We run a chain of racket-sports shops with our own repair benches. We want a battery tennis ball launching machine for coaches and for players who practise alone.

1. Volume: 2,000 a year. Price to us: at most 450 euros each, battery included.
2. It throws standard tennis balls, 65.3 to 68.6 mm across and 56 to 59.4 g, at 20 to 120 km/h.
3. It aims under power, from 5 to 45° upward and 10° to each side.
4. It throws one ball every 1.8 to 8 s, as set on a phone 25 m away.
5. It holds up to 100 loose balls, 5.8 kg, tipped in from a basket. The player can see from the front how many are left.
6. It runs on 25.6 V, which our chargers serve, with a launch drive rated at 100 W in total. A charge lasts 4 hours, and the battery is changed without tools.
7. Mass with battery, without balls: at most 14.8 kg.
8. In store it takes up no more than 480 x 360 mm of floor and 800 mm of height.
9. One adult tows it over courts and paths, with the grip at least 850 mm above the ground. The handle stands an upward pull of 785 N.
10. It works outdoors in dry weather at 5 to 40 °C, among clay dust and felt fluff.
11. Switching off stops feeding and aiming, and brakes whatever throws the ball.
12. Our benches can change any motor with hand tools.
13. The maker should be an ordinary equipment firm with machining, sheet metal, welding, coating and assembly. Its regular suppliers should cover castings, forgings, extrusions, plastics, rubber, thermoforming, springs, wire and electronics.

The designer's answer:

**What a 120 km/h ball asks for**

A 58 g ball at 33.3 m/s carries 32 J and 1.93 N s. Everything structural follows from how I put that energy in.

A spring arm must be cocked every 1.8 s, and from 20 to 120 km/h its energy changes 36 to 1. One wheel against a fixed plate rolls the ball at half the rim's speed, so a 110 mm wheel would need 11,600 rpm. I take two counter-rotating wheels of 110 x 50 mm. At 6,500 rpm their rims run at 37.4 m/s, so the ball may leave at 89% of that.

The gap is fixed at 46 mm, which squeezes every permitted ball by 19 to 23 mm. An adjustable gap would need slides and could creep. Both motors' pilots sit in round holes of one 6 mm head plate instead.

A ball touches the wheels over 84 mm of travel. So 32 J / 0.084 m, with a tenth added and rounded up, gives 430 N of recoil. That is my main load case, but it rests on the mean: if the push follows the squeeze, it peaks near 570 N.

Each wheel is a die-cast aluminium hub with a TPU tread moulded round it, then turned true and balanced. Rim and tread have about 0.00068 kg m² of inertia, or 158 J at full speed, so a shot takes only part of what is stored. A 50 W motor drives each wheel directly: 0.07 N m at 681 rad/s is 48 W. Two of them make the 100 W.

**Aiming inside a fixed shell**

I could turn the whole machine on a turntable. That moves about 23 kg with a full hopper, and tilting it would spill balls. A head that pans and tilts inside a fixed shell moves about 6 kg.

The tilt axis crosses the ball's line, and so does the pan axis, so the recoil has little lever on the drives. The pan axis lies ahead of the wheels. At 10° the ball drifts 11 mm sideways by the time it reaches the 104 mm launch slot, which leaves about 6 mm beside it.

- **Tilt.** The head weighs about 3.5 kg. With its centre taken 50 mm behind the axis it needs 1.7 N m, and the drive is rated at 4.5 N m there. The reduction is a 100:1 worm gearmotor, then 18 teeth on a sector of a 144-tooth wheel.
- **Pan.** There is no weight to lift, only friction and inertia, which I put below 1 N m. The drive gives 6 N m through 18 teeth on a sector of a 192-tooth wheel.

The worms lock themselves, so neither axis has a brake. A shot still shakes the teeth. I estimate peaks of 31 N m at tilt and 46 N m at pan, to be tested. The gearmotors' output stages should bear 6 N m, which is 48 and 64 N m at the axes.

The recoil acts 0.17 m above the pan bearings: 430 N x 0.17 m = 73 N m. Two 7005 angular contact bearings, back to back, have load centres about 31 mm apart. The upper one sees about 2.6 kN, at the peak 3.4 kN, against a static rating of about 7 kN.

That moment must then reach the ground. A flat 200 mm strip of the 2.5 mm tray has a section modulus of 208 mm³ and would see 350 MPa. So I weld two 4 mm keels under the tray, 21.5 mm deep at the pan housing. Even if one end of them took everything, 73,000 N mm / 598 mm³ at the screw holes is 122 MPa, at the peak 162 MPa. The tray, keels, 5 mm yoke and 6 mm cradle are S355. Their fatigue at holes, bends and welds must still be worked out.

**From a heap to single balls**

A disc with four 73 mm pockets turns under the heap and carries each ball to a 77 mm drop hole. One ball in 1.8 s needs 8.3 rpm. A full hopper presses with 57 N, so friction takes about 57 N x 0.4 x 0.07 m = 1.6 N m. A 500:1 worm gearmotor of the same case size gives 3 N m.

Ribs and a leaning stainless loop on the disc break bridges in the pile. A sprung steel guard over the drop hole holds back the next ball and lifts if one is caught half in.

The ball lands on foam in a scoop that moves with the head. The scoop's floor falls at least 19° at every aim, until the upper wheel takes the ball.

**Body, price and towing**

Cast frame parts would be stiff, but two tools at perhaps 40,000 euros each put 40 euros on every machine of the first year. That is nearly a tenth of the price. So tray, frame, posts, yoke, head plate and cradle are laser-cut and bent, with no tools of their own. Posts and battery holder are aluminium, and the frame has windows, for the sake of mass.

Shell and hopper are visible, curved and full of openings, so at 2,000 a year I mould them in ABS of about 3.5 mm. Thermoforming has cheaper tools, but every opening would need trimming and the seat between the two would be loose. The hopper flares out above the waist, and three slots in its front show the balls.

Disc, deck, scoop and rear panel are ABS too. Wheel hubs, handle brackets and grip are glass-filled nylon. The pan shaft, trunnions and pinions are turned steel.

The machine stands on two rubber feet and two 120 mm wheels. Two aluminium tubes slide in two others and lock at 0, 120 and 240 mm. With the handle down or half out, a pull of 785 N presses each 6 mm lock pin on a 1.5 mm tube wall: 392 N / 9 mm² = 44 MPa, about a quarter of the wall's yield strength. Fully out, the sliders at the tubes' feet bear on the upper bracket instead.

**Wiring, assembly and the bench**

The 25.6 V, 6 Ah pack sits outside at the rear, under a strap, and plugs into the rear panel. The main switch feeds logic and gearmotors. Opened, it also drops two relays that brake the launch motors into 3.3 ohm resistors on the steel tray. The board carries the radio, and the tray is cut away under its antenna. Cables to the moving head hang in slack loops and end in plugs. Six clips hold the wiring to post, frame and tray.

Assembly runs upward: the welded tray with its board, then the pan housing, the aiming unit built on a bench, frame and posts, wiring, feeder, shell, wheels, battery holder, handle and hopper. For service the hopper lifts off. Four handle screws and three skirt screws then free the shell. A launch wheel is held on its shaft by one screw.

**How it stands against the list**

- Price: not costed. Pieces, work and the moulds' share must be added up against the 450 euros before release. Sheet metal structure, fixed gap, one gearmotor case for three drives, and brackets and posts used twice all serve it.
- Ball speed: to be tested. If a ball is no stiffer in a fast squeeze than in a slow one, I expect only about 95 km/h. Then the 46 mm gap must shrink; trials must show how far. The 20 km/h end needs a trial too: the wheels then store only about 9 J for the squeeze.
- Aim: met, 5 to 45° and ±10°, with stops 0.6° beyond.
- Interval: the disc's rated 8.3 rpm is just enough, but I estimate that only 67 to 90% of pockets fill. An empty one doubles the 1.8 s, so the target is missed for some balls. A sensor must spot empty pockets before the hole, and a faster, stronger gearmotor skip them, as this one geared for twice the speed would give 1.5 N m against 1.6 N m of friction; speed and torque need a trial.
- Phone range: to be tested.
- 100 balls: the floor is sized for 5.8 kg, but about 83 balls already heap over the rim. Missed. The hopper must grow taller, and the grip rise with it, within the 800 mm; a trial with 100 balls sets its height. The view of the balls is missed in part: the top slot ends at 555 mm, and about 40 of the 83 balls lie above it, so slots must be added there.
- Supply: 25.6 V, a 100 W launch drive and a battery change without tools are met; feed and aim motors draw on top.
- 4 hours: 154 Wh allows 38 W on average. If the ball slips all the way, full speed every 1.8 s takes up to 1.93 N s x 37.4 m/s / 1.8 s = 40 W before losses, so that drill may miss it if it never pauses. But 100 balls are gone in 100 x 1.8 s = 3 minutes, and if gathering them takes as long, the average falls to 20 W. The pack must grow if the measured losses, feed, aim and electronics exceed the other 18 W. Ordinary drills are to be tested.
- Mass: missed. The pieces add up to about 17 kg, because I put steel where the recoil runs. At least 2.2 kg must go, plus what the other changes add: aluminium must replace sheet steel wherever a new strength sum allows it. Whether that saves enough must still be shown.
- Size: met, about 436 x 323 x 726 mm with the handle down.
- Grip height: met, 965 mm upright, and still 850 mm with the machine tipped back about 25° for towing. The 785 N pull on the plastic brackets, sliders and grip is to be tested, and so is towing over paths.
- Dust and temperature: to be tested. The motor bearings have only shields; sealed ones must replace them if dust gets in.
- Switching off: met by the circuit; the stopping time is to be tested.
- Motor changes: met, all are held by screws, and what comes off before them by screws, clips and plugs.
- Maker: met, with its own sheet metal, machining, welding and coating, and its suppliers' castings, mouldings and electronics.

Three weak spots remain. The launch slot is open, so a finger put into it can reach the wheels. A fixed guard on the head must cover them but for the ball's way out; its room at 45° must still be checked. A hand fits where a ball does, and the rims can injure it there although they run outward, so a warning to keep hands out must be printed in yellow on the shell beside the slot. There is no emergency button besides the main switch. One must be wired in series with it, within reach from beside the machine. The pan screw's head hangs 8 mm above the ground, which is little where the machine is set down on rough ground. Higher feet and larger wheels must raise it.

The model that follows has none of these changes yet. The wheel guard, the warning and the emergency button hold up its release for any use, the others its series production, the gap, the pack and the sealed bearings only if trials call for them.

design.py (build123d, millimetres) builds the pieces and their assembly, and ends with product, the parts list, where each made piece names the folder of its shop programs. Its other words: bodies: what moves as one, the first standing still; joins: how the copies of a body hold; joints: a tree, each at 0 in the pose drawn; after: joints that move first; holds_by: the pair that keeps a setting, or hand, or load; stops: copies that meet at the end of a range; couples: gears, screws, belts and cables; followers: pushed along until they touch; springs: their two ends; cables: drawn only; order: each copy with the way it comes from, and how far; show: about six seconds of the product at work; carries: the load of its use; yearly: how many are made in a year; spec: the ratings, loads, sizes and flows of such a product; drives: what moves each axis; tools: tool points with their payload. Part 1 of 4:

FILE: design.py
"""Portable two-wheel tennis ball machine. The launch slot faces -y."""

import functools
import math
from collections import namedtuple

from build123d import *


# ---------------------------------------------------------------- shell and hopper
SKIRT_Z, NECK_Z, WAIST_Z, RIM_Z, RIM_FRONT_Z = 37, 385, 408, 646, 656
RIM_STEP_Y = (-74, -58)
SHELL_WALL, HOPPER_WALL = 3.5, 3.4  # the melt's run from one gate sets the walls
SEAT_H, SEAT_PLAY, SEAT_FLANGE = 15, 0.5, 14  # spigot inside the hopper
SEAT_IN = HOPPER_WALL + 0.4 + SEAT_PLAY
GATE_STATION, GATE_RELIEF = 2.6, (16, 0.4)  # the hopper's gate, and its length and depth in the shell's ledge

# A level section: nose, how far the front bows back to its corners, half widths at the front corner,
# of the side's crown and at the rear corner, tail, the corners' run, and the bulge that takes the handle.
Section = namedtuple("Section", "nose bow front_w crown_w rear_w tail front_r rear_r bulge bulge_w", defaults=(0, 0))
NECK = Section(-119, 33, 134, 139, 135, 160, 26, 46)
SHELL_SKIN = {SKIRT_Z: Section(-200, 38, 148, 160, 156, 168, 30, 46),
              211: Section(-175, 34, 142, 152, 146, 164, 26, 46),
              NECK_Z: NECK}
SHELL_SUNK = {SKIRT_Z: Section(-187, 38, 140, 160, 156, 168, 30, 46),
              211: Section(-173, 35, 134, 150, 146, 164, 26, 46),
              NECK_Z: NECK}
WAIST_BAND, LEDGE_H = {WAIST_Z: NECK._replace(bulge_w=98)}, 1.5
LEDGE = Section(-120, 33, 135, 140, 136, 160, 26, 46, 0, 98)  # the hopper stands out over its waist band
HOPPER_SKIN = {WAIST_Z: LEDGE._replace(bulge=61),
               490: Section(-157, 24, 138, 153, 143, 162, 26, 54, 63, 101),
               573: Section(-176, 19, 146, 161, 149, 164, 29, 62, 65, 104),
               RIM_FRONT_Z: Section(-185, 19, 153, 166, 155, 166, 32, 70, 68, 107)}
HOPPER_SUNK = {WAIST_Z: LEDGE,
               490: Section(-156, 26, 134, 152, 143, 162, 28, 54, 0, 101),
               573: Section(-171, 24, 137, 160, 149, 164, 31, 62, 0, 104),
               RIM_FRONT_Z: Section(-177, 22, 143, 165, 155, 166, 35, 70, 0, 107)}
# The sloping steps round the sunken fronts: heights of their lower and upper edge along the outline
# (0 nose, 1 to 2 front corner, 2 to 3 side, 3 to 4 rear corner).
SHELL_STEP = {0: (72, 87), 0.6: (73, 89), 1: (84, 101), 1.5: (121, 142), 2: (198, 217), 2.2: (298, 309),
              2.42: (356, 362), 2.7: (374, 379), 3: (374, 379)}
HOPPER_STEP = {0: (615, 627), 0.6: (615, 627), 1: (613, 625), 1.5: (598, 610), 2: (545, 558), 2.2: (472, 481),
               2.42: (436, 443), 3: (420, 434), 4: (414, 438)}
HOPPER_LIFT = {0: (2,), 1: (2,), 1.5: (5,), 2: (11,), 2.2: (4,), 2.42: (2,), 4: (2,)}  # the step lies so much higher inside, which keeps its wall where it is steep
SLOT_X, SLOT_W, SLOT_Z, SLOT_R = 55, 104, (89, 313), 28  # the launch slot stands off centre, beside the motors
VIEW_SLOTS, VIEW_Z, VIEW_PITCH, VIEW_H, VIEW_R = (132, 106, 80), 452, 47, 19, 6
SKIRT_SCREW_Z, SIDE_SCREW_Y = 55, 4
ARCH_X, ARCH_R = 114, 65  # wheel arches
WINDOW_W, WINDOW_TOP = 94, 336  # open toward the skirt, so that the shell lifts off over the wired rear panel
BARB_W, BARB_H, BARB_GRIP = 30, 4, 1.4  # the hopper's catch in the spigot's nose


# ---------------------------------------------------------------- running gear
AXLE_Y, AXLE_D, AXLE_L, AXLE_THREAD = 174, 10, 298, 14
WHEEL_R, WHEEL_W, WHEEL_X, HUB_R, HUB_RIBS, TYRE_GROOVES = 60, 27, 141, 42, 5, 24
HUB_DISC, HUB_RECESS = 24, 10  # radii: the middle and the ribs stand level with the rim, and the screw is sunk
LUG_X = 118  # the tray's lugs for the axle
FOOT_X, FOOT_Y = 114, -129
FOOT_SLEEVE = (6.4, 10, 10)  # bore, outside, length: the screw clamps through it

# ---------------------------------------------------------------- handle
TUBE_X, TUBE_Y, HANDLE_TRAVEL = 63, 201, 240
OUTER_TUBE, INNER_TUBE = (30, 22, 1.5, 2), (22, 15, 1.2, 3)  # width, depth, wall, corner
GRIP_W, GRIP_T, GRIP_TOP, GRIP_H, GRIP_BAR, GRIP_LEG, GRIP_WALL = 156, 22, 725, 53, 28, 30, 2.3
BUTTON_SIZE, BUTTON_BAR_Z, BUTTON_TRAVEL = (40, 14), 712, 3
BRACKET_Z, BRACKET_W, BRACKET_H, BRACKET_Y, BRACKET_T, BRACKET_SCREW_X = (68, 386), 180, 33, 168, 3, 35
BRACKET_SCREW_Z = (BRACKET_Z[0] + 22, BRACKET_Z[1] - 22)
SPACER_D = 10  # between frame and bracket, through the shell
TUBE_Z = (BRACKET_Z[0] + BRACKET_T, BRACKET_Z[1] - BRACKET_T)
SLIDER_H, PIN_Z, DOWEL_Z, SLIDER_PLAY = 16, 8.5, 28, 0.15  # the lock inside the tubes
ROD_D, ROD_X, ROD_LIFT, BOLT_X = 4, 1.8, 4.7, -4.5  # from the tube's middle, outward
ROD_CHAMFER, ROD_SOCKET, ROD_FUNNEL, LOCK_HOLE_D = 1, (3.94, 3, 8), 7.5, 7  # ROD_SOCKET: bore, grip, depth. The button draws the pins twice as far as they catch, and the holes have room for them at both stops, so nothing is adjusted
PIN_TAIL, SPRING_D, SPRING_WIRE, SPRING_FREE = -2.5, 8, 0.5, 14
SPRING_L = INNER_TUBE[0] / 2 + SLIDER_PLAY + PIN_TAIL
GRIP_SCREWS = [(TUBE_X + BOLT_X, GRIP_TOP - 37), (32, GRIP_TOP - 20.5)]  # on the rear face

# ---------------------------------------------------------------- chassis
TRAY_T, TRAY_BEND, SHEET = 2.5, 4, 2  # SHEET: frame, posts and drive plates; a bend's inside radius is the thickness, unless it is named
TRAY_Z = SKIRT_Z + TRAY_T
REAR_BEND_Y, TRAY_FLANGE, GUSSET, GUSSET_Z = 156.5, 20.5, (26, 16), 48  # a gusset ties each end of the rear flange to its lug
FRAME_Y, FRAME_W, FRAME_TOP, FRAME_FLANGE, FRAME_SCREW_Y = 155, 172, 376, 24, 141
FRAME_FOOT_X, FRAME_HEAD_X = (-62, 0, 62), (-30, 30)
POST_Y, POST_W, POST_X, POST_FOOT_X, POST_HEAD_X = -25, 40, (140, 130), 127, 117
PANEL_T, PANEL_W, PANEL_Z, PANEL_PAD = 2.5, WINDOW_W - 2, (68, WINDOW_TOP - 1), 2
SWITCH_AT, FUSE_AT, SOCKET_AT = (-20, 312), (20, 312), (0, 287)  # x, z
PANEL_SCREWS = [(x, 287) for x in (-31, 31)]
HOLDER_SCREWS = [(x, z) for x in (-14, 14) for z in (144, 244)]  # below and above the place where the guide's lip swings nearest to the frame
HOLDER_T, HOLDER_Z, BATTERY = 2, 114, (73, 69, 138)
HOLDER_Y, HOLDER_WING = FRAME_Y + PANEL_T + PANEL_PAD, (60, 26)  # its back; the wings' height and reach
STRAP_Z, STRAP_W, STRAP_T = 199, 38, 1.5
CLIP_HOLE, CLIP_H, POST_CLIPS, FRAME_CLIPS, TRAY_CLIP = 5, 10, (207, 122, 77), [(-76, 250), (-76, 130)], (-104, -46)
BOARD_AT, BOARD_SIZE, BOARD_T, BOARD_Z = (0, 82), (200, 86), 1.6, SKIRT_Z + 8
BOARD_HOLES = [(sx * (BOARD_SIZE[0] / 2 - 5), sy * (BOARD_SIZE[1] / 2 - 5)) for sx in (-1, 1) for sy in (-1, 1)] + [(-38, -38), (28, -27), (28, 38)]
ANTENNA_X = 62
SOCKET_ROW_Y = -36  # the board's sockets stand in the open along its front edge; no two of them are alike
BOARD_SOCKETS = {"supply": -84, "switch": -72, "upper motor": -54, "lower motor": -20, "feed motor": 2,
                 "pan motor": 17, "tilt motor": 38, "ball sensor": 55, "pan sensor": 68, "tilt sensor": 83}
COVER_H, COVER_WALL, COVER_EAR, COVER_Y, COVER_NOTCH = 34, 2, 113, (-21, 47), 11  # COVER_Y: from the board's middle
BRAKE_SOCKETS, BRAKE_SOCKET_Y, COVER_LEAD = (-86, -1), 4, (8, 17)  # under the cover; COVER_LEAD: width and height of the notches for their leads
RESISTOR, RESISTOR_BODY, RESISTOR_PITCH, RESISTOR_AT = (100, 30, 13), 80, 90, (86, 18)  # the brake resistors lie on the tray, which cools them

# ---------------------------------------------------------------- aiming
AIM_X, TILT_Y, TILT_Z = SLOT_X, -84, 196  # the tilt axis crosses the ball's line
NIP_Y = 35  # the wheels' gap lies so far behind it, deep in the slot, that the lower wheel stays inside the shell at full lob
PAN_Y = -110  # ahead of the gap, so that the ball clears the slot at full pan
TILT, TILT_RANGE, PAN_RANGE, OVERRUN = 5, (5, 45), 10, 0.6  # the stops lie OVERRUN past the ranges, before anything meets the shell
LAUNCH_D, LAUNCH_W, LAUNCH_GAP, TREAD_T, TREAD_EDGE = 110, 50, 46, 6, 2
RIM_BORE, RIM_BORE_Z = 90, 4.5  # the flywheel's rim is bored from each face to so near its middle
LAUNCH_V = (LAUNCH_D + LAUNCH_GAP) / 2
# The head's own axes: x across, y back along the ball's line
MOTOR_D, MOTOR_L, MOTOR_FACE_X, MOTOR_PILOT, MOTOR_SCREW_Y = 48, 66, -34, 17.5, 17
HUB_SEAT_X, HUB_END_X, D_SHAFT = -12, 7, (8, 3.5)  # D_SHAFT: diameter, axis to flat
HEAD_T, YOKE_T, CRADLE_T, HEAD_WEB = 6, 5, 6, 26.5  # HEAD_WEB: half the height on which head plate and cradle lie together
HEAD_BEND, YOKE_BEND, CRADLE_BEND, YOKE_CORNER = 7.5, 10, 13.5, 20  # inside radii; the yoke's right corner is two half bends, so that the punch comes out between the arms
RECOIL = 430  # N: 32 J over the 84 mm of the nip, and a tenth more; the ball presses the wheels apart with 400 N
CHEEK_X, ARM_GAP, ARM_FLOAT, YOKE_Z = 42, 11, 1.5, 48  # the right trunnion floats in its bearing
WEB_X = -CHEEK_X - CRADLE_T - HEAD_T
ARM_X = (WEB_X - ARM_GAP, CHEEK_X + CRADLE_T + ARM_GAP + ARM_FLOAT)  # the arms' inner faces
HOUSING_D, HOUSING_FLANGE, HOUSING_SCREW_R = 28, 3.5, 19
GE8, GE8_WIDTHS, GE8_Z = (8, 13, 16), (8, 5), -0.5  # spherical plain bearing: bore, ball, outside; inner and outer ring; its middle, from the arm's outer face
SEAT_GE8, JOURNAL_GE8, E_CLIP = 15.98, 7.97, (6, 12, 0.7, 5.26)  # pressed in outside, a slip fit inside; DIN 6799 6
PAN_BEARING, PAN_BEARING_Z, PAN_RIB = (25, 47, 12), (15.5, 29.5), 2
PAN_BLOCK, PAN_PILOT, PAN_SCREW_AT, PAN_THREAD = (60, 70), 53, (9, 31), 7
KEEL_T, KEEL_Y, KEEL_DEEP_Y, KEEL_END_H, KEEL_TABS, KEEL_TAB_W = 4, (-170, 154), (-148, -60), 8, (20, 85), 12  # two ribs under the tray take the recoil's moment from the pan housing
KEEL_SCREW_Y, KEEL_SCREW_Z, KEEL_THREAD = 28, 26, 12
SHAFT_FLANGE, SHAFT_SCREW_R, SINKS = 64, 26, {4.5: 9, 5.5: 11.2}  # SINKS: bore, countersink
PAN_SHAFT_THREAD, TRUNNION_THREAD, TRUNNION_HOLE = 18, 15, 7.2
SEAT_7005, JOURNAL_7005, PAN_DRAW = 46.98, 24.98, 0.3  # the shaft slides in, and ends so far short that its screw clamps both inner rings
# A shot rocks the unit, and the teeth carry the head along
MODULE, PINION_TEETH, SECTOR_W, SECTOR_INNER, BACKLASH = 1.25, 18, 6, (36, 20), 0.1  # SECTOR_INNER: the inner end's distance and half width
Gear = namedtuple("Gear", "teeth span window magnet stop_r")  # of the whole wheel, of the sector; the window's ends and half widths; the home magnet's radius
PAN_GEAR, TILT_GEAR = Gear(192, 15, ((58, 10), (98, 13)), 107, 94), Gear(144, 21, ((58, 18), (80, 26)), 48, 48)
PAN_MESH, TILT_MESH = (MODULE * (PINION_TEETH + gear.teeth) / 2 for gear in (PAN_GEAR, TILT_GEAR))
SECTOR_SCREW, SECTOR_PEG, PEG, PEG_SEAT, PEG_HOLE = (48, 14), (41, 7), (4, 10), 3.98, 4.1
MAGNET, MAGNET_SEAT, PAN_MAGNET_ANGLE = (6, 6), 6.1, 9
TILT_PINION_ANGLE, PAN_MOTOR_TURN = 25, 20  # below the level; about the pinion
PINION_HUB, PINION_FACE, PINION_HUB_D = (3.5, 9.5), 17.5, 18  # from the gear motor's face
GEAR_MOTOR, GEAR_MOTOR_SCREWS = (40, (-18, 40), 34, (31, 57)), [(x, y) for x in (-14, 14) for y in (-11, 29)]  # type 5840: the case's width, ends and height, the can
PLATE_SCREWS, PLATE_STANDOFF = [(-8, -27), (26, 38), (-26, 26)], 20
PAN_PLATE_Z = TRAY_Z + PLATE_STANDOFF - SHEET
GUIDE_ANGLE, GUIDE_W, GUIDE_WALL, GUIDE_H = 45, 72, 2.2, 110
# The guide's floor bends about the upper wheel, a little closer to it than the smallest ball: the wheel rolls the ball into the nip, uphill too
GUIDE_PASS, GUIDE_ARC, GUIDE_LEAD = 64, (26, 64), 6
GUIDE_R = LAUNCH_D / 2 + GUIDE_PASS
GUIDE_RUN, GUIDE_FLARE = (6, 62, 102), 62  # where the flare begins and ends, whole length; how far the left wall spreads
GUIDE_EAR = [(63, 80), (81, 84), (111, 32)]  # run, height: the walls rise beside the place where the ball lands
PAD_T, PAD_RUN = 5, (7, 101)
HOOD_T, HOOD_R, HOOD_X, HOOD_FACES, HOOD_END = 2, 58, (-19, 27), (28, 54, 80), 12  # HOOD_FACES: where its flats look, up from the ball's line
HOOD_TAB, HOOD_SCREW_R = 13, (31, 42)  # the tab lies low, out of the falling ball's way
CRADLE_Z, CRADLE_Y = -72, (6, 60)
GUIDE_BOSSES = [(x, y) for x in (0, 18) for y in (20, 46)]

# ---------------------------------------------------------------- feed
FEED_Y, FEED_ANGLE, POCKETS, POCKET_D, POCKET_R = 22, 55, 4, 73, 62  # FEED_ANGLE: the line of motor and guard
DROP_D, DROP_ANGLE = 77, 14  # past that line: the ball falls between the guide's walls at every aim
DISC_R, DISC_Z, DISC_T, DISC_HUB_Z = 104, (353, 386), 2.5, 410
DISC_RIB = [(102, 9), (92, 14), (65, 20), (40, 23)]  # radius, height: the ribs reach the balls on the rim
STIRRER_D, STIRRER_R, STIRRER_Z, STIRRER_LEAN, STIRRER_BEND, STIRRER_RUN, STIRRER_THREAD = 6, 18, (380, 460), 28, 20, 50, 9  # STIRRER_Z: its feet and its knees
STIRRER_SLOT = 1.2  # one socket and its screw hole are so much longer than wide, and take up the scatter of the bent loop's width
WELL_R, WELL_Z, DECK_T = 106, 348, 3
DECK_RIB_H, DECK_RIB_T = 15, 2.2
DECK_RIBS = [((-103, 23), (30, 23)), ((-103, -23), (30, -23)), ((4, 23), (-27, 99)), ((8, -23), (30, -99)), ((-32, 23), (-74, 74)), ((-32, -23), (-74, -74))]  # x toward the drop hole
FEED_HUB_AF, FEED_HUB_Z = 18, (352, 370.5)
GUARD_PIVOT, GUARD_SLOPE, GUARD_LIFT, GUARD_PIN = (121, 424), 5, 30, (5, 32)  # radius and height
GUARD_T, GUARD_L, GUARD_DROP, TOWER_W = 1.5, 71, 7, 28  # GUARD_DROP: from its underside to the pin
GUARD_SPRING, GUARD_SPRING_X, GUARD_SPRING_Z = (8, 1, 53), 11, 391  # outside, wire, free length; behind the pin; its seat
CHUTE_H = 17
BALL_D, BALL_SENSOR, FIN_T = 67, (125, 47, 334), 2.5  # direction round the chute, distance of its fin, height

UP, DOWN = (Align.CENTER, Align.CENTER, Align.MIN), (Align.CENTER, Align.CENTER, Align.MAX)


def polar(r, angle):
    return r * math.cos(math.radians(angle)), r * math.sin(math.radians(angle))


def lean(height, angle=1):
    """What a draft takes off over a height."""
    return height * math.tan(math.radians(angle))


def outline(points, radius=0):
    """A face in the XY plane; a point's third number is its own corner radius."""
    area = sum(a[0] * b[1] - b[0] * a[1] for a, b in zip(points, [*points[1:], points[0]]))
    face = Face(Wire.make_polygon([p[:2] for p in (points if area > 0 else points[::-1])]))
    for x, y, *own in points:
        if r := own[0] if own else radius:
            face = face.fillet_2d(r, [face.vertices().sort_by_distance((x, y, 0))[0]])
    return face


def half_section(points):
    """A face of (radius, z) points, to be revolved about Z."""
    return Plane.XZ * outline(points)


def mirrored(points):
    """A symmetric outline from its +x half."""
    return [*points, *((-x, *rest) for x, *rest in reversed(points))]


def d_shape(d, flat):
    """A round section with a flat on its +x side."""
    return (Face(Wire.make_circle(d / 2)) - Pos(flat + d / 2) * Face.make_rect(d, 2 * d)).face()


def bend_of(edge, angle, t, radius=None):
    """The axis of a bend up (or down) along the x axis of the plane edge, whose y points off the sheet, and the flange's plane."""
    r = radius or t
    axis = Axis(edge.from_local_coords((0, 0, t + r if angle > 0 else -r)), edge.x_dir * math.copysign(1, angle))
    origin = axis.position + (edge.origin - axis.position).rotate(Axis((0, 0, 0), axis.direction), abs(angle))
    return axis, Plane(origin, edge.x_dir, edge.z_dir.rotate(Axis((0, 0, 0), axis.direction), abs(angle)))


def bend(edge, width, angle, t, radius=None):
    """Bends the sheet, and gives the flange's plane."""
    axis, plane = bend_of(edge, angle, t, radius)
    revolve(Face(Wire.make_polygon([edge.from_local_coords((x * width / 2, 0, z)) for x, z in ((-1, 0), (1, 0), (1, t), (-1, t))])), axis, abs(angle))
    return plane


def edge_of(plane, at, way):
    """The plane for a bend at a point of a sheet's plane, where the sheet ends in the direction way (degrees)."""
    return Plane(plane.location * Pos(*at) * Rot(0, 0, way - 90))


def flange(plane, width, length, t, radius=3):
    """A plain flange with round outer corners."""
    extrude(plane * outline(mirrored([(width / 2, 0), (width / 2, length, radius)])), t)


def pierce(d, *places, depth=8):
    """Round holes through a thin wall, at planes or locations."""
    with Locations(*places):
        Cylinder(d / 2, depth, mode=Mode.SUBTRACT)


def drafted(d, low, high, angle=1, at=(0, 0), mode=Mode.ADD):
    """A round boss or core, d across at the height low and narrowing toward high."""
    radii = (d / 2, d / 2 - lean(abs(high - low), angle))
    with Locations((*at, min(low, high))):
        Cone(*(radii if high > low else radii[::-1]), abs(high - low), align=UP, mode=mode)


# ================================================================ skin
def section_at(skin, z):
    """The section at height z, on the smooth curve through a skin's given sections."""
    weights = [math.prod((z - b) / (a - b) for b in skin if b != a) for a in skin]
    return Section(*(sum(w * v for w, v in zip(weights, column)) for column in zip(*skin.values())))


def half_outline(s):
    """The +x half of a section as tangent arcs (start, handle, end), from nose to tail."""
    def toward(a, b, run):
        return a + (b - a) * run / abs(b - a)

    nose, brow, corner = s.nose * 1j, s.front_w / 2 + s.nose * 1j, s.front_w + (s.nose + s.bow) * 1j
    crown, heel = s.crown_w + 0j, s.rear_w + s.tail * 1j
    points = [nose, brow, toward(corner, brow, s.front_r), corner, toward(corner, crown, s.front_r), crown, toward(heel, crown, s.rear_r), heel]
    if s.bulge_w:
        root, tip, tail = s.bulge_w + 14 + s.tail * 1j, s.bulge_w + (s.tail + s.bulge) * 1j, (s.tail + s.bulge) * 1j
        flank, edge = (root + tip) / 2, toward(tip, root, 5.5)
        points += [(heel + 3 * root) / 4, root, flank, (flank + edge) / 2, edge, tip, tip - 6]
    else:
        tail = s.tail * 1j
        points += [heel - s.rear_r]
    points += [(points[-1] + tail) / 2, tail]
    return [points[i:i + 3] for i in range(0, len(points) - 1, 2)]


def on_skin(skin, t, z, inset=0):
    """The point at station t of the outline and at height z, inset from the skin."""
    arcs = half_outline(section_at(skin, z))
    i = min(int(t), len(arcs) - 1)
    (a, b, c), f = arcs[i], t - i
    way = (b - a) * (1 - f) + (c - b) * f
    p = a * (1 - f) ** 2 + 2 * b * f * (1 - f) + c * f * f + 1j * inset * way / abs(way)
    return Vector(p.real, p.imag, z)


def step_edge(step, edge, t):
    """Height of a step's lower (0) or upper (1) edge at station t."""
    ts, zs = list(step), [pair[edge] for pair in step.values()]
    rates = [(q - p) / (b - a) for a, b, p, q in zip(ts, ts[1:], zs, zs[1:])]
    slopes = [0, *(2 * p * q / (p + q) if p * q > 0 else 0 for p, q in zip(rates, rates[1:])), 0]
    k = max(i for i, a in enumerate(ts[:-1]) if a <= t)
    h = ts[k + 1] - ts[k]
    f = min((t - ts[k]) / h, 1)
    return (1 + 2 * f) * (1 - f) ** 2 * zs[k] + f * f * (3 - 2 * f) * zs[k + 1] + h * f * (1 - f) * ((1 - f) * slopes[k] - f * slopes[k + 1])


def ring(point, arcs):
    """A closed, symmetric wire through point(t), one spline for each arc of the outline."""
    half = [[point(i + k / n) for k in range(n + 1)] for i in range(arcs) for n in [12 if i == 2 else 6]]
    other = [[Vector(-p.X, p.Y, p.Z) for p in reversed(run)] for run in reversed(half)]
    return Wire([Edge.make_spline(run, parameters=list(range(len(run)))) for run in half + other])


def level_ring(skin, z, inset, at=None):
    """The skin's outline at height z, inset, and moved to the height at."""
    lift = Vector(0, 0, 0 if at is None else at - z)
    return ring(lambda t: on_skin(skin, t, z, inset) + lift, len(half_outline(section_at(skin, z))))


def band(skin, low, high, inset):
    """Five rings on a skin between the heights low(t) and high(t)."""
    arcs = len(half_outline(next(iter(skin.values()))))
    return [ring(lambda t: on_skin(skin, t, low(t) + (high(t) - low(t)) * k / 4, inset), arcs) for k in range(5)]


def lofted(*bands):
    """One solid from bands of rings: smooth within a band, ruled from each band to the next."""
    runs = [b for b in bands if len(b) > 1] + [[a[-1], b[0]] for a, b in zip(bands, bands[1:])]
    faces = [face for run in runs for face in Shell.make_loft(run, ruled=len(run) == 2).faces()]
    return Solid(Shell([*faces, Face(bands[0][0]), Face(bands[-1][-1])])).fix()


def neck_ring(inset, z):
    return level_ring(SHELL_SKIN, NECK_Z, inset, z)


@functools.cache
def shell_body(depth=0):
    """The shell's outer body, or the room that lies depth under its skin."""
    bottom = SKIRT_Z - depth
    top = NECK_Z + SEAT_H - depth
    lower = band(SHELL_SKIN, lambda t: bottom, lambda t: step_edge(SHELL_STEP, 0, t) - depth, depth)
    upper = band(SHELL_SUNK, lambda t: step_edge(SHELL_STEP, 1, t) - depth, lambda t: NECK_Z - depth, depth)
    return lofted(lower, upper, [neck_ring(SEAT_IN + depth, NECK_Z - depth), neck_ring(SEAT_IN + depth + 0.3, top)])


@functools.cache
def hopper_body(depth=0):
    """The hopper's outer body, or the room that lies depth under its skin."""
    def edge(k):
        return lambda t: step_edge(HOPPER_STEP, k, t) + bool(depth) * step_edge(HOPPER_LIFT, 0, t)

    past = 2 * bool(depth)
    waist = [level_ring(WAIST_BAND, WAIST_Z, depth + draft, z) for draft, z in ((0.4, NECK_Z - past), (0.03, WAIST_Z - LEDGE_H))]
    return lofted(waist, band(HOPPER_SUNK, lambda t: WAIST_Z, edge(0), depth), band(HOPPER_SKIN, edge(1), lambda t: RIM_FRONT_Z + past, depth))


def launch_slot():
    with BuildPart(mode=Mode.PRIVATE) as slot:
        with BuildSketch(Plane.XZ.offset(120)):
            with Locations((SLOT_X, sum(SLOT_Z) / 2)):
                RectangleRounded(SLOT_W - 1, SLOT_Z[1] - SLOT_Z[0] - 1, SLOT_R)
        extrude(amount=130, taper=-0.7)
    return slot.part


def rear_window():
    with BuildPart(mode=Mode.PRIVATE) as window:
        with BuildSketch(Plane.XZ.offset(-155)):
            RectangleRounded(WINDOW_W, WINDOW_TOP, 6, align=(Align.CENTER, Align.MIN))
        extrude(amount=-60, taper=-1)
    return window.part


def wheel_arches():
    """Open toward the skirt, and drafted that way."""
    with BuildPart(mode=Mode.PRIVATE) as arches:
        with BuildSketch(Plane.YZ.offset(ARCH_X - 2)):
            with Locations((AXLE_Y, WHEEL_R)):
                Circle(ARCH_R)
                Trapezoid(2 * ARCH_R + 2, 40, 88.5, align=(Align.CENTER, Align.MAX))
        extrude(amount=55)
        split(bisect_by=Plane((ARCH_X, 0, SKIRT_Z), z_dir=(1, 0, -0.03)))
        mirror(about=Plane.YZ)
    return arches.part


def gate_relief():
    """Room in the shell's ledge for the scar of the hopper's gate."""
    length, depth = GATE_RELIEF
    return Solid.extrude(Plane(on_skin(SHELL_SKIN, GATE_STATION, NECK_Z - depth)) * Face.make_rect(2 * SEAT_IN - 0.6, length), (0, 0, 2 * depth))


def catch_window():
    """Through the spigot's nose, for the hopper's barb."""
    low = NECK_Z - SHELL_WALL - 1
    return Solid.extrude_taper(Plane((0, NECK.nose + SEAT_IN + 2.3, low)) * Face.make_rect(BARB_W + 3, 7), (0, 0, NECK_Z + BARB_H + 0.2 - low), 3)


def barb_section():
    """From the hopper's wall: lead-in, tip, square catch."""
    wall, tip = NECK.nose + SEAT_IN - SEAT_PLAY, NECK.nose + SEAT_IN + BARB_GRIP
    return [(wall - 1, NECK_Z), (wall, NECK_Z), (tip, NECK_Z + BARB_H - 1), (tip, NECK_Z + BARB_H), (wall - 1, NECK_Z + BARB_H)]


def skirt_screw_planes():
    """The seats of the three skirt screws: x runs along the wall, y up it, z out of it."""
    t = min((2 + k / 500 for k in range(500)), key=lambda t: abs(on_skin(SHELL_SKIN, t, SKIRT_SCREW_Z).Y - SIDE_SCREW_Y))
    planes = []
    for station, way in ((0, Vector(1, 0, 0)), (t, Vector(0, 1, 0))):
        low, seat, high = (on_skin(SHELL_SKIN, station, SKIRT_SCREW_Z + dz) for dz in (-10, 0, 10))
        planes.append(Plane(seat, way, way.cross(high - low)))
    side = planes[1]
    return [*planes, Plane((-side.origin.X, side.origin.Y, side.origin.Z), (0, -1, 0), (-side.z_dir.X, 0, side.z_dir.Z))]


def shell_holes():
    """Seat, diameter: the holes that are drilled in a jig."""
    rear = [Plane((x, 166, BRACKET_SCREW_Z[1]), z_dir=(0, 1, 0)) for x in (-BRACKET_SCREW_X, BRACKET_SCREW_X)]
    return [(p, 4.5) for p in skirt_screw_planes()] + [(p, SPACER_D + 0.5) for p in rear]


def make_shell():
    top = NECK_Z + SEAT_H
    body, room = shell_body(), shell_body(SHELL_WALL)
    mouth = lofted([neck_ring(SEAT_FLANGE, top - 6), neck_ring(SEAT_FLANGE, top + 2)])
    cutters = [room, mouth, launch_slot(), rear_window(), wheel_arches(), gate_relief(), catch_window()]
    holes = shell_holes()
    with BuildPart() as shell:
        add(body)
        for cutter in cutters:
            add(cutter, mode=Mode.SUBTRACT)
        for seat, d in holes:
            pierce(d, seat, depth=24)
    return shell.part


def view_slots():
    with BuildPart(mode=Mode.PRIVATE) as slots:
        with BuildSketch(Plane.XZ.offset(115)):
            for k, length in enumerate(VIEW_SLOTS):
                with Locations((0, VIEW_Z + k * VIEW_PITCH)):
                    RectangleRounded(length - 1, VIEW_H - 1, VIEW_R)
        extrude(amount=125, taper=-0.7)
    return slots.part


def grip_opening():
    """In the floor of the bulge: the hopper lifts off over the grip."""
    with BuildPart(mode=Mode.PRIVATE) as opening:
        with BuildSketch(Plane.XY.offset(WAIST_Z)):
            with Locations((0, TUBE_Y)):
                RectangleRounded(GRIP_W + 6, GRIP_T + 6, 6)
        extrude(amount=40, taper=-1)
    return opening.part


def above_rim():
    """All that lies above the rim, which steps up toward the front."""
    high, low = RIM_FRONT_Z, RIM_Z
    with BuildPart(mode=Mode.PRIVATE) as above:
        with BuildSketch(Plane.YZ):
            Polygon((-300, high), (RIM_STEP_Y[0], high), (RIM_STEP_Y[1], low), (300, low), (300, 720), (-300, 720), align=None)
        extrude(amount=250, both=True)
    return above.part


def make_hopper():
    """Its barb holds the front down when the machine is tipped back for towing; lifted at the rear, it unhooks."""
    body, cutters = hopper_body(), [hopper_body(HOPPER_WALL), above_rim(), view_slots(), grip_opening()]
    with BuildPart() as hopper:
        add(body)
        for cutter in cutters:
            add(cutter, mode=Mode.SUBTRACT)
        extrude(Plane.YZ * outline(barb_section()), BARB_W / 2, both=True)
    return hopper.part


# ================================================================ where things stand
PAN = Pos(AIM_X, PAN_Y, 0)
HEAD = Pos(AIM_X, TILT_Y, TILT_Z) * Rot(-TILT, 0, 0)
NIP = HEAD * Pos(0, NIP_Y, 0)
GUIDE = NIP * Rot(GUIDE_ANGLE, 0, 0)
FEED = Pos(0, FEED_Y, 0) * Rot(0, 0, FEED_ANGLE)
DROP_AT = polar(POCKET_R, DROP_ANGLE)
FEED_DRIVE = FEED * Pos(0, 0, WELL_Z - DECK_T) * Rot(0, 0, -90) * Rot(180, 0, 0)
GUARD_SEAT = Pos(GUARD_PIVOT[0], 0, GUARD_PIVOT[1]) * Rot(0, -GUARD_SLOPE, 0)
GUARD = FEED * GUARD_SEAT
PAN_DRIVE = PAN * Pos(-PAN_MESH, 0, PAN_PLATE_Z + SHEET) * Rot(0, 0, PAN_MOTOR_TURN)
LEFT, RIGHT, REAR, FLIP = Rot(0, -90, 0), Rot(0, 90, 0), Rot(-90, 0, 0), Rot(180, 0, 0)  # turn a piece's z that way
TILT_AXIS = Pos(AIM_X, TILT_Y, TILT_Z)
LEFT_ARM = TILT_AXIS * Pos(ARM_X[0] - YOKE_T, 0, 0) * Plane((0, 0, 0), (0, 1, 0), (-1, 0, 0)).location  # outer face: x to the rear, y down
RIGHT_ARM = TILT_AXIS * Pos(ARM_X[1] + YOKE_T, 0, 0) * Plane.YZ.location
TILT_DRIVE = LEFT_ARM * Pos(*polar(TILT_MESH, TILT_PINION_ANGLE))
TILT_SECTOR = HEAD * Plane((WEB_X, 0, 0), (0, 1, 0), (-1, 0, 0)).location
PAN_SECTOR = PAN * Plane((0, 0, YOKE_Z), (-1, 0, 0), (0, 0, -1)).location
SECTOR_SCREWS, SECTOR_PEGS = ([Pos(x, side * y) for side in (-1, 1)] for x, y in (SECTOR_SCREW, SECTOR_PEG))
HOUSING_SCREWS = [Pos(*polar(HOUSING_SCREW_R, a)) for a in (-110, 0, 110)]
PAN_SCREWS = [PAN * Pos(sx * PAN_SCREW_AT[0], sy * PAN_SCREW_AT[1]) for sx in (-1, 1) for sy in (-1, 1)]
KEEL_X = [AIM_X + side * (PAN_BLOCK[0] + KEEL_T) / 2 for side in (-1, 1)]
GUSSETS = [Plane((side * (LUG_X - TRAY_T), REAR_BEND_Y + TRAY_BEND - KEEL_T / 2, GUSSET_Z + GUSSET[1] / 2), (-side, 0, 0), (0, side, 0)).location for side in (-1, 1)]
KEEL_SCREWS = [Pos(0, side * KEEL_SCREW_Y, KEEL_SCREW_Z) * turn * Pos(0, 0, PAN_BLOCK[0] / 2) for turn in (LEFT, RIGHT) for side in (-1, 1)]  # on the pan housing's flanks
SHAFT_SCREWS = [PAN * Pos(*polar(SHAFT_SCREW_R, 60 * k)) for k in range(6)]
TILT_SENSOR = LEFT_ARM * Pos(*polar(TILT_GEAR.magnet, TILT_RANGE[0]))
PAN_SENSOR = PAN * Pos(*polar(PAN_GEAR.magnet, 180 + PAN_RANGE + PAN_MAGNET_ANGLE), PAN_PLATE_Z + SHEET)
UPPER_AXIS = Pos(0, NIP_Y, LAUNCH_V)  # on the head
HOOD_FLATS = [Plane(UPPER_AXIS * Rot(angle - 90, 0, 0) * Pos(0, 0, HOOD_R)) for angle in HOOD_FACES]  # the hood's inner faces; y runs down them
HOOD_SCREWS = [HOOD_FLATS[0].location * Pos(MOTOR_FACE_X, HOOD_END - HOOD_TAB / 2, r - HOOD_R) * LEFT for r in HOOD_SCREW_R]
RESISTORS = [Pos(side * RESISTOR_AT[0], RESISTOR_AT[1], TRAY_Z) for side in (-1, 1)]
RESISTOR_SCREWS = [place * Pos(side * RESISTOR_PITCH / 2, 0) for place in RESISTORS for side in (-1, 1)]
CHUTE_SENSOR = FEED * Pos(*DROP_AT, BALL_SENSOR[2]) * Rot(0, 0, BALL_SENSOR[0]) * Pos(BALL_SENSOR[1] + FIN_T, 0, 0) * RIGHT
DECK_SCREWS = [(side * POST_HEAD_X, POST_Y) for side in (-1, 1)] + [(x, FRAME_SCREW_Y) for x in FRAME_HEAD_X]
POST_FEET, POST_RISE = (-10, 10), FRAME_TOP - TRAY_Z - 4 * SHEET
POST_SLANT = math.degrees(math.atan2(POST_X[0] - POST_X[1], POST_RISE))
POST_ROOT = edge_of(Plane.XY.offset(TRAY_Z), (POST_X[0] - 2 * SHEET, 0), 0)
POST_CLIP_SEATS = [bend_of(POST_ROOT, 90 + POST_SLANT, SHEET)[1].location * Pos(0, run, SHEET) for run in POST_CLIPS]
TRAY_SCREWS = [(side * POST_FOOT_X, POST_Y + y) for side in (-1, 1) for y in POST_FEET] + [(x, FRAME_SCREW_Y) for x in FRAME_FOOT_X]
BRACKET_SCREWS = [(side * BRACKET_SCREW_X, z) for z in BRACKET_SCREW_Z for side in (-1, 1)]
COVER_SCREWS = [(BOARD_AT[0] + side * COVER_EAR, BOARD_AT[1] + sum(COVER_Y) / 2) for side in (-1, 1)]
SKIRT_STANDOFF = 10
BRACKET_WEB, BRACKET_LEAN = 3.2, lean(BRACKET_SCREW_Z[0] - BRACKET_Z[0] - 3, 0.6)


def half_span(gear):
    return gear.span * 180 / gear.teeth


def stop_place(gear, travel, side, d=4):
    """Where a pin of diameter d meets the sector's flank, OVERRUN past that travel."""
    return polar(gear.stop_r, side * (half_span(gear) + travel + OVERRUN + math.degrees(math.asin(d / 2 / gear.stop_r))))


TILT_STOPS = [LEFT_ARM * Pos(*stop_place(TILT_GEAR, side * end, side)) for side, end in zip((-1, 1), TILT_RANGE)]
PAN_STOPS = [PAN * Rot(0, 0, 180) * Pos(*stop_place(PAN_GEAR, PAN_RANGE, side), SKIRT_Z) for side in (-1, 1)]
MAGNETS_AT = {PAN_GEAR: polar(PAN_GEAR.magnet, -PAN_MAGNET_ANGLE), TILT_GEAR: (TILT_GEAR.magnet, 0)}


def on_rear(x, z, y=FRAME_Y):
    """A place on the frame's rear face, with z pointing out of the machine."""
    return Pos(x, y, z) * REAR


def skirt_standoffs():
    return [seat.offset(-SHELL_WALL * math.hypot(seat.z_dir.X, seat.z_dir.Y) - SKIRT_STANDOFF) for seat in skirt_screw_planes()]


# ================================================================ chassis
def make_tray():
    floor, standoffs = Plane.XY.offset(SKIRT_Z), skirt_standoffs()
    leans = [math.asin(s.z_dir.Z) for s in standoffs]
    front, side, _ = (max(abs(s.origin.X), abs(s.origin.Y)) + (s.origin.Z - TRAY_Z - TRAY_BEND) * math.tan(a) - TRAY_BEND / math.cos(a) for s, a in zip(standoffs, leans))
    front_w, side_y, lug_y, lug = 120, (-110, 102), (116, 153), LUG_X - TRAY_T - TRAY_BEND
    rear_w, rear, relief = 2 * lug - 9, REAR_BEND_Y, 3.5
    with BuildPart() as tray:
        extrude(floor * outline(mirrored([(front_w / 2, -front), (front_w / 2, relief - front), (122, -164, 20), (side - relief, -135, 20), (side - relief, side_y[0]), (side, side_y[0]),
                                          (side, side_y[1]), (lug - relief, side_y[1], 7.5), (lug - relief, lug_y[0], 3), (lug, lug_y[0]), (lug, lug_y[1]),
                                          (rear_w / 2, lug_y[1], 3), (rear_w / 2, rear)])), TRAY_T)
        flange(bend(edge_of(floor, (0, rear), 90), rear_w, 90, TRAY_T, TRAY_BEND), rear_w, TRAY_FLANGE, TRAY_T)  # carries the frame's load across to the lugs
        flange(bend(edge_of(floor, (0, -front), -90), front_w, 90 + math.degrees(leans[0]), TRAY_T, TRAY_BEND), front_w, TRAY_FLANGE, TRAY_T)
        for s in (-1, 1):
            length = side_y[1] - side_y[0]
            flange(bend(edge_of(floor, (s * side, sum(side_y) / 2), 90 - 90 * s), length, 90 + math.degrees(leans[1]), TRAY_T, TRAY_BEND), length, TRAY_FLANGE, TRAY_T)
            bend(edge_of(floor, (s * lug, sum(lug_y) / 2), 90 - 90 * s), lug_y[1] - lug_y[0], 90, TRAY_T, TRAY_BEND)
            root = TRAY_Z + TRAY_BEND
            ear = outline([(lug_y[0], root), (lug_y[1], root), (lug_y[1], GUSSET_Z - 1), (AXLE_Y + 13, GUSSET_Z - 1, 10), (AXLE_Y + 13, WHEEL_R + 14, 10), (lug_y[0], WHEEL_R + 14, 10)])
            extrude(Plane.YZ.offset(s * (LUG_X - TRAY_T / 2)) * ear, TRAY_T / 2, both=True)
            pierce(AXLE_D + 0.2, Pos(s * LUG_X, AXLE_Y, WHEEL_R) * RIGHT)
        pierce(7.1, *standoffs)
        at_floor = Pos(0, 0, SKIRT_Z)
        pierce(PAN_PILOT + 0.2, PAN * at_floor)
        pierce(4.5, *(p * at_floor for p in PAN_SCREWS))
        pierce(4, *PAN_STOPS)
        pierce(5.4, *RESISTOR_SCREWS, *((*p, SKIRT_Z) for p in COVER_SCREWS))
        pierce(8.7, *((s * FOOT_X, FOOT_Y, SKIRT_Z) for s in (-1, 1)))
        pierce(5.5, *((*p, SKIRT_Z) for p in TRAY_SCREWS))
        pierce(4.2, *((BOARD_AT[0] + x, BOARD_AT[1] + y, SKIRT_Z) for x, y in BOARD_HOLES))
        pierce(CLIP_HOLE, (*TRAY_CLIP, SKIRT_Z))
        with BuildSketch(floor):
            with Locations((BOARD_AT[0] + ANTENNA_X, BOARD_AT[1] + 34)):  # no steel under the antenna
                RectangleRounded(40, 22, 4)
            for middle, count, length in (((-36, -28), 6, 52), ((AIM_X, -26), 3, 74), ((-48, 86), 6, 54)):  # air comes in, felt dust falls out
                with Locations(middle), GridLocations(14, 0, count, 1):
                    SlotOverall(length, 8, rotation=90)
            with Locations(*((x, y) for x in KEEL_X for y in KEEL_TABS)):
                RectangleRounded(KEEL_T + 0.3, KEEL_TAB_W + 3, 1.5)
            with Locations(*(tuple((PAN_DRIVE * Pos(*p)).position)[:2] for p in PLATE_SCREWS)):  # the pan drive's backlash is set here
                SlotCenterToCenter(2, 4.5)
        extrude(amount=TRAY_T, mode=Mode.SUBTRACT)
    return tray.part


def make_keel():
    """Stands in the tray by two tabs, and is welded to it along its outer side; a dummy of the pan housing spaces the two."""
    (front, rear), low, side = KEEL_Y, PAN_BEARING_Z[0], Plane.YZ.offset(-KEEL_T / 2)
    with BuildPart() as keel:
        extrude(side * outline([(front, SKIRT_Z), (front, SKIRT_Z - KEEL_END_H, 2), *((y, low, 20) for y in KEEL_DEEP_Y), (rear, SKIRT_Z - KEEL_END_H, 2), (rear, SKIRT_Z)]), KEEL_T)
        with BuildSketch(side):
            with Locations(*((y, SKIRT_Z) for y in KEEL_TABS)):
                Rectangle(KEEL_TAB_W, 2 * TRAY_T - 0.6)
        extrude(amount=KEEL_T)
        pierce(6.6, *(Pos(0, PAN_Y + s * KEEL_SCREW_Y, KEEL_SCREW_Z) * RIGHT for s in (-1, 1)))
    return keel.part


def make_gusset():
    """Laps the rear flange, and butts against the lug at x = 0."""
    length, height = GUSSET
    with BuildPart() as gusset:
        extrude(outline([(0, -height / 2), (length, -height / 2, 3), (length, height / 2, 3), (0, height / 2)]), KEEL_T / 2, both=True)
    return gusset.part


def make_frame():
    """The rear frame: carries the deck, the handle and the rear panel."""
    web = Plane.XZ.offset(-FRAME_Y)
    half, low, high, end_w = FRAME_W / 2 - 2 * SHEET, TRAY_Z + 2 * SHEET, FRAME_TOP - 2 * SHEET, FRAME_W - 20
    side_l = high - low - 12
    with BuildPart() as frame:
        extrude(web * outline(mirrored([(end_w / 2, low), (end_w / 2, low + 6), (half, low + 6), (half, high - 6), (end_w / 2, high - 6), (end_w / 2, high)])), SHEET)
        for z, way in ((low, -90), (high, 90)):
            flange(bend(edge_of(web, (0, z), way), end_w, 90, SHEET), end_w, FRAME_FLANGE - 2 * SHEET, SHEET)
        for s in (-1, 1):
            flange(bend(edge_of(web, (s * half, (low + high) / 2), 90 - 90 * s), side_l, 90, SHEET), side_l, 7, SHEET)
        pierce(6.4, *((x, FRAME_SCREW_Y, TRAY_Z) for x in FRAME_FOOT_X), *((x, FRAME_SCREW_Y, FRAME_TOP) for x in FRAME_HEAD_X), *(on_rear(*p) for p in BRACKET_SCREWS))
        pierce(5.4, *(on_rear(*p) for p in PANEL_SCREWS + HOLDER_SCREWS))
        pierce(CLIP_HOLE, *(on_rear(*p) for p in FRAME_CLIPS))
        extrude(web * outline(mirrored([(22, SOCKET_AT[1] - 11), (22, FUSE_AT[1] - 14), (36, FUSE_AT[1] - 14), (36, FUSE_AT[1] + 15)]), 3), SHEET, mode=Mode.SUBTRACT)
        with BuildSketch(web):
            with Locations(*((x, z) for x in (-58, 58) for z in (104, 178, 252, 326) if (x, z) != (-58, 178))):  # whole where it backs the guide's lip
                SlotOverall(60, 22, rotation=90)
            for z, height in ((114, 38), (199, 54)):  # behind the rear panel
                with Locations((0, z)):
                    RectangleRounded(54, height, 10)
            with Locations((0, 64), (0, 346)):
                SlotOverall(54, 20)
        extrude(amount=SHEET, mode=Mode.SUBTRACT)
    return frame.part

def make_post():
    """Leans with the shell's side."""
    length = math.hypot(POST_X[0] - POST_X[1], POST_RISE)
    with BuildPart() as post:
        flange(edge_of(POST_ROOT, (0, 0), -90), POST_W, 18, SHEET)
        web = bend(POST_ROOT, POST_W, 90 + POST_SLANT, SHEET)
        flange(web, POST_W, length, SHEET, 0)
        flange(bend(edge_of(web, (0, length), 90), POST_W, 90 - POST_SLANT, SHEET), POST_W, 18, SHEET)
        pierce(CLIP_HOLE, *POST_CLIP_SEATS)
        pierce(6.4, *((POST_FOOT_X, y, TRAY_Z) for y in POST_FEET), (POST_HEAD_X, 0, FRAME_TOP))
    return post.part


def shell_rear(proud):
    """A plane that leans with the shell's rear face."""
    low, high = (Vector(0, SHELL_SKIN[z].tail + proud, z) for z in (SKIRT_Z, NECK_Z))
    return Plane(low, (1, 0, 0), (high - low).cross(Vector(1, 0, 0)))


def make_rear_panel():
    middle, size = Plane(on_rear(0, sum(PANEL_Z) / 2)), (PANEL_W, PANEL_Z[1] - PANEL_Z[0])
    with BuildPart() as panel:
        with BuildSketch(middle):
            RectangleRounded(*size, 5)
        extrude(amount=16, taper=-1)
        with BuildSketch(middle.offset(PANEL_T)):
            RectangleRounded(size[0] - 2 * PANEL_T, size[1] - 2 * PANEL_T, 2.5)
        extrude(amount=16, taper=-1, mode=Mode.SUBTRACT)
        split(bisect_by=shell_rear(-0.5), keep=Keep.BOTTOM)
        with Locations(*(on_rear(*p, FRAME_Y + PANEL_T) for p in HOLDER_SCREWS)):  # the battery's strap passes between these pads
            Cone(4.4, 4.2, PANEL_PAD, align=UP)
        pierce(4.5, *(on_rear(*p) for p in PANEL_SCREWS + HOLDER_SCREWS), depth=12)
        pierce(SPACER_D + 0.5, *(on_rear(*p) for p in BRACKET_SCREWS[:2]))
        pierce(12.2, on_rear(*FUSE_AT))
        pierce(3.2, *(on_rear(SOCKET_AT[0] + x, SOCKET_AT[1]) for x in (-12.5, 12.5)))
        with Locations(on_rear(*SWITCH_AT)):  # grips the 19 x 12.7 body of a rocker switch
            Box(18.95, 12.65, 8, mode=Mode.SUBTRACT)
        with Locations(on_rear(*SOCKET_AT)):  # XT60E panel socket
            Box(18.4, 11.4, 8, mode=Mode.SUBTRACT)
    return panel.part


def make_battery_holder():
    """Shelf, roof and wings hold the battery five ways, the strap the sixth."""
    t, back = HOLDER_T, Plane((0, HOLDER_Y, 0), (-1, 0, 0), (0, 1, 0))
    half, low, high, shelf_w = BATTERY[0] / 2 + 0.3 - t, HOLDER_Z + 2 * t, HOLDER_Z + BATTERY[2] + 0.5, 56
    wing = [STRAP_Z + s * HOLDER_WING[0] / 2 for s in (-1, 1)]
    with BuildPart() as holder:
        extrude(back * outline(mirrored([(shelf_w / 2, low), (shelf_w / 2, wing[0]), (half, wing[0]), (half, wing[1]), (shelf_w / 2, wing[1]), (shelf_w / 2, high)])), t)
        for z, way, reach in ((low, -90, BATTERY[1] - 8), (high, 90, 40)):
            flange(bend(edge_of(back, (0, z), way), shelf_w, 90, t), shelf_w, reach, t, 8)
        for s in (-1, 1):
            flange(bend(edge_of(back, (s * half, STRAP_Z), 90 - 90 * s), HOLDER_WING[0], 90, t), *HOLDER_WING, t, 8)
        pierce(4.5, *(on_rear(*p, HOLDER_Y) for p in HOLDER_SCREWS))
    return holder.part


def make_board():
    with BuildPart() as board:
        with BuildSketch():
            RectangleRounded(*BOARD_SIZE, 3)
            with Locations(*BOARD_HOLES):
                Circle(1.6, mode=Mode.SUBTRACT)
        extrude(amount=BOARD_T)
    return board.part


def cover_notch():
    front, (width, height) = (COVER_Y[0] - COVER_Y[1]) / 2, COVER_LEAD
    leads = [Solid.extrude_taper(Pos(x, front) * Face.make_rect(width + 2, 13), (0, 0, height), 5) for x in BRAKE_SOCKETS]
    return Solid.extrude_taper(Pos(0, front) * Face.make_rect(BOARD_SIZE[0] + 20, 14), (0, 0, COVER_NOTCH), 5) + leads


def make_board_cover():
    """Its front wall stands behind the row of sockets, and is notched over the board."""
    w, d = BOARD_SIZE[0] + 2 * COVER_WALL + 4, COVER_Y[1] - COVER_Y[0]
    notch = cover_notch()
    with BuildPart() as cover:
        with BuildSketch():
            RectangleRounded(w, d, 5)
        extrude(amount=COVER_H, taper=1.5)
        fillet(cover.edges().group_by(Axis.Z)[-1], 3)
        with BuildSketch():
            SlotOverall(2 * COVER_EAR + 14, 14)
        extrude(amount=2.5, taper=1.5)
        with BuildSketch():
            RectangleRounded(w - 2 * COVER_WALL, d - 2 * COVER_WALL, 3)
        extrude(amount=COVER_H - COVER_WALL, taper=1.5, mode=Mode.SUBTRACT)
        add(notch, mode=Mode.SUBTRACT)
        with BuildSketch(Plane.XY.offset(COVER_H)):
            with Locations((0, 14)), GridLocations(9, 0, 20, 1):  # the drivers' warm air leaves here
                SlotOverall(26, 3, rotation=90)
        extrude(amount=-COVER_WALL, mode=Mode.SUBTRACT)
        pierce(4.5, *((s * COVER_EAR, 0) for s in (-1, 1)))
    return cover.part


# ================================================================ running gear
def make_foot():
    bore, seat = FOOT_SLEEVE[1] / 2 - 0.15, SKIRT_Z - FOOT_SLEEVE[2] - 0.5  # it grips the sleeve, and the washer squeezes it
    with BuildPart() as foot:
        revolve(half_section([(10.3, 0), (18, 0, 3), (21.5, 23), (20.3, 24), (20.3, 26), (22, 27), (22.3, SKIRT_Z), (bore, SKIRT_Z), (bore, seat), (9.4, seat)]), Axis.Z)
    return foot.part


def make_axle():
    with BuildPart() as axle:
        Cylinder(AXLE_D / 2, AXLE_L)
        for turn in (Rot(0, 0, 0), FLIP):
            with Locations(turn * Pos(0, 0, AXLE_L / 2)):
                Cylinder(3, AXLE_THREAD, align=DOWN, mode=Mode.SUBTRACT)
                Cylinder(2.5, AXLE_THREAD + 4, align=DOWN, mode=Mode.SUBTRACT)
    return axle.part


def wheel_rim():
    """Where hub and tyre meet: a fin keys the tyre."""
    half = WHEEL_W / 2
    return [(HUB_R - 0.25, -half), (HUB_R, -1.5), (HUB_R + 5, -1.3), (HUB_R + 5.03, 0), (HUB_R + 5, 1.3), (HUB_R, 1.5), (HUB_R - 0.25, half)]


HUB_FACE = AXLE_L / 2 - WHEEL_X - 0.3


def make_wheel_hub():
    half, face, back, disc, recess = WHEEL_W / 2, HUB_FACE, LUG_X + 2.3 - WHEEL_X, HUB_DISC, HUB_RECESS
    top = half - 0.3
    with BuildPart() as hub:
        revolve(half_section([*wheel_rim(), (HUB_R - 2.8, half), (HUB_R - 3.2, 1.5), (disc + 0.5, 1.5), (disc, top, 1), (recess + 0.2, top, 0.5), (recess, face), (5.1, face), (5.4, back), (8, back),
                              (8.5, face - 3), (recess + 2.6, face - 3), (recess + 2.8, top - 2.8), (disc - 2.7, top - 2.8), (disc - 2.3, -1.5), (HUB_R - 3.2, -1.5), (HUB_R - 2.8, -half)]), Axis.Z)
        for k in range(HUB_RIBS):
            with BuildSketch(Plane.XY.rotated((0, 0, 360 * k / HUB_RIBS))) as root:
                with Locations(((disc + HUB_R - 3) / 2, 0)):
                    Rectangle(HUB_R - disc - 1, 2.8)
            extrude(root.sketch, top - 0.4, taper=1.5)
            extrude(root.sketch, -10, taper=1.5)
    return hub.part


def make_tyre():
    half = WHEEL_W / 2
    with BuildPart() as tyre:
        revolve(half_section([*wheel_rim(), (WHEEL_R, half, 11), (WHEEL_R, -half, 11)]), Axis.Z)
        groove = extrude(half_section([(HUB_R + 2, half - 0.8), (WHEEL_R - 8, half - 1.4), (WHEEL_R - 3.5, half - 4.6), (WHEEL_R + 1, half - 4), (WHEEL_R + 1, half + 1), (HUB_R + 1.5, half + 1)]), 0.6, both=True, mode=Mode.PRIVATE)
        with PolarLocations(0, TYRE_GROOVES), Locations(Rot(0, 0, 0), FLIP):
            add(groove, mode=Mode.SUBTRACT)
    return tyre.part


# ================================================================ handle
def box_tube(size, length):
    w, d, wall, r = size
    with BuildPart(mode=Mode.PRIVATE) as tube:
        with BuildSketch():
            RectangleRounded(w, d, r)
            RectangleRounded(w - 2 * wall, d - 2 * wall, r - wall, mode=Mode.SUBTRACT)
        extrude(amount=length)
    return tube.part


LOCK_HOLES = (PIN_Z, PIN_Z + HANDLE_TRAVEL / 2, PIN_Z + HANDLE_TRAVEL)
INNER_Z = (TUBE_Z[0] + SLIDER_H, BUTTON_BAR_Z - BUTTON_TRAVEL)
INNER_HOLES = {3.98: DOWEL_Z - SLIDER_H, 7.2: GRIP_SCREWS[0][1] - INNER_Z[0]}  # diameter: height
ROD_Z = (TUBE_Z[0] + PIN_Z + ROD_LIFT, BUTTON_BAR_Z)


def make_outer_tube():
    stock = box_tube(OUTER_TUBE, TUBE_Z[1] - TUBE_Z[0])
    with BuildPart() as tube:
        add(stock)
        pierce(LOCK_HOLE_D, *(Pos(OUTER_TUBE[0] / 2, 0, z) * RIGHT for z in LOCK_HOLES))
    return tube.part


def make_inner_tube():
    stock = box_tube(INNER_TUBE, INNER_Z[1] - INNER_Z[0])
    with BuildPart() as tube:
        add(stock)
        for d, z in INNER_HOLES.items():
            pierce(d, Pos(BOLT_X, 0, z) * REAR, depth=20)
    return tube.part


def bracket_moulding():
    w, d = OUTER_TUBE[0] + 0.2, OUTER_TUBE[1] + 0.2
    inner, outer, rear = TUBE_X - w / 2 - 3.2, BRACKET_W / 2, TUBE_Y + d / 2 + 3.2
    front = BRACKET_Y - BRACKET_LEAN
    with BuildPart() as bracket:
        extrude(outline(mirrored([(outer, front, 3), (outer, rear, 4), (inner, rear, 4), (inner, BRACKET_Y + BRACKET_WEB + BRACKET_LEAN, 1)])), BRACKET_H, taper=0.6)
        extrude(outline(mirrored([(inner + 1, BRACKET_Y + 1), (inner + 1, BRACKET_Y + 17)])), BRACKET_T, taper=0.6)
        with BuildSketch(Plane.XY.offset(BRACKET_T)):
            with GridLocations(2 * TUBE_X, 0, 2, 1):
                with Locations((0, TUBE_Y)):
                    RectangleRounded(w, d, OUTER_TUBE[3])
                with Locations((0, BRACKET_Y + 3.2)):
                    RectangleRounded(w, TUBE_Y - d / 2 - BRACKET_Y - 6.4, 1, align=(Align.CENTER, Align.MIN))
            with GridLocations(outer + TUBE_X + w / 2, 0, 2, 1), Locations((0, (BRACKET_Y + rear) / 2)):  # the cheeks are cored
                RectangleRounded(outer - TUBE_X - w / 2 - 6.4, rear - BRACKET_Y - 6.4, 1)
        extrude(amount=BRACKET_H, taper=-0.6, mode=Mode.SUBTRACT)
        with BuildSketch():
            with GridLocations(2 * TUBE_X, 0, 2, 1), Locations((0, TUBE_Y)):
                RectangleRounded(INNER_TUBE[0] + 0.5, INNER_TUBE[1] + 0.5, INNER_TUBE[3])
        extrude(amount=BRACKET_T, mode=Mode.SUBTRACT)
    return bracket.part


BRACKET_HOLES = [on_rear(s * BRACKET_SCREW_X, BRACKET_SCREW_Z[0] - BRACKET_Z[0], BRACKET_Y) for s in (-1, 1)]


def make_bracket():
    """Takes the ends of the outer tubes; the upper one is the same piece, turned over."""
    moulding = bracket_moulding()
    with BuildPart() as bracket:
        add(moulding)
        pierce(5.5, *BRACKET_HOLES, depth=10)
    return bracket.part


def slider_moulding():
    x, y = (size / 2 - OUTER_TUBE[2] - SLIDER_PLAY for size in OUTER_TUBE[:2])
    seat, height = Plane.YZ.offset(PIN_TAIL - SPRING_L), TUBE_Z[1] - TUBE_Z[0] - HANDLE_TRAVEL
    with BuildPart() as slider:
        extrude(Plane.YZ.offset(-x) * outline(mirrored([(y - 4.5, 0), (y, 4.5), (y, 10), (y - 1.6, 12.5), (y, 15), (y, height)])), 2 * x - 0.05, taper=0.5)
        extrude(seat * outline(mirrored([(INNER_TUBE[1] / 2 + 0.05, SLIDER_H), (INNER_TUBE[1] / 2 + 0.05, height + 5)])), 2 * x, taper=-0.5, mode=Mode.SUBTRACT)
        with BuildSketch(seat):
            with Locations((0, PIN_Z)):
                Circle(5.05)
        extrude(amount=2 * x, taper=-0.5, mode=Mode.SUBTRACT)
    return slider.part


def make_slider():
    """Guides the inner tube's foot and holds the lock pin."""
    moulding = slider_moulding()
    with BuildPart() as slider:
        add(moulding)
        pierce(4, Pos(BOLT_X, 0, DOWEL_Z) * REAR, depth=20)
        with Locations((ROD_X, 0, SLIDER_H)):  # the funnel catches the rod that is dropped down the tube
            CounterSinkHole(ROD_D / 2 + 0.15, ROD_FUNNEL / 2, SLIDER_H - PIN_Z, 90)
    return slider.part
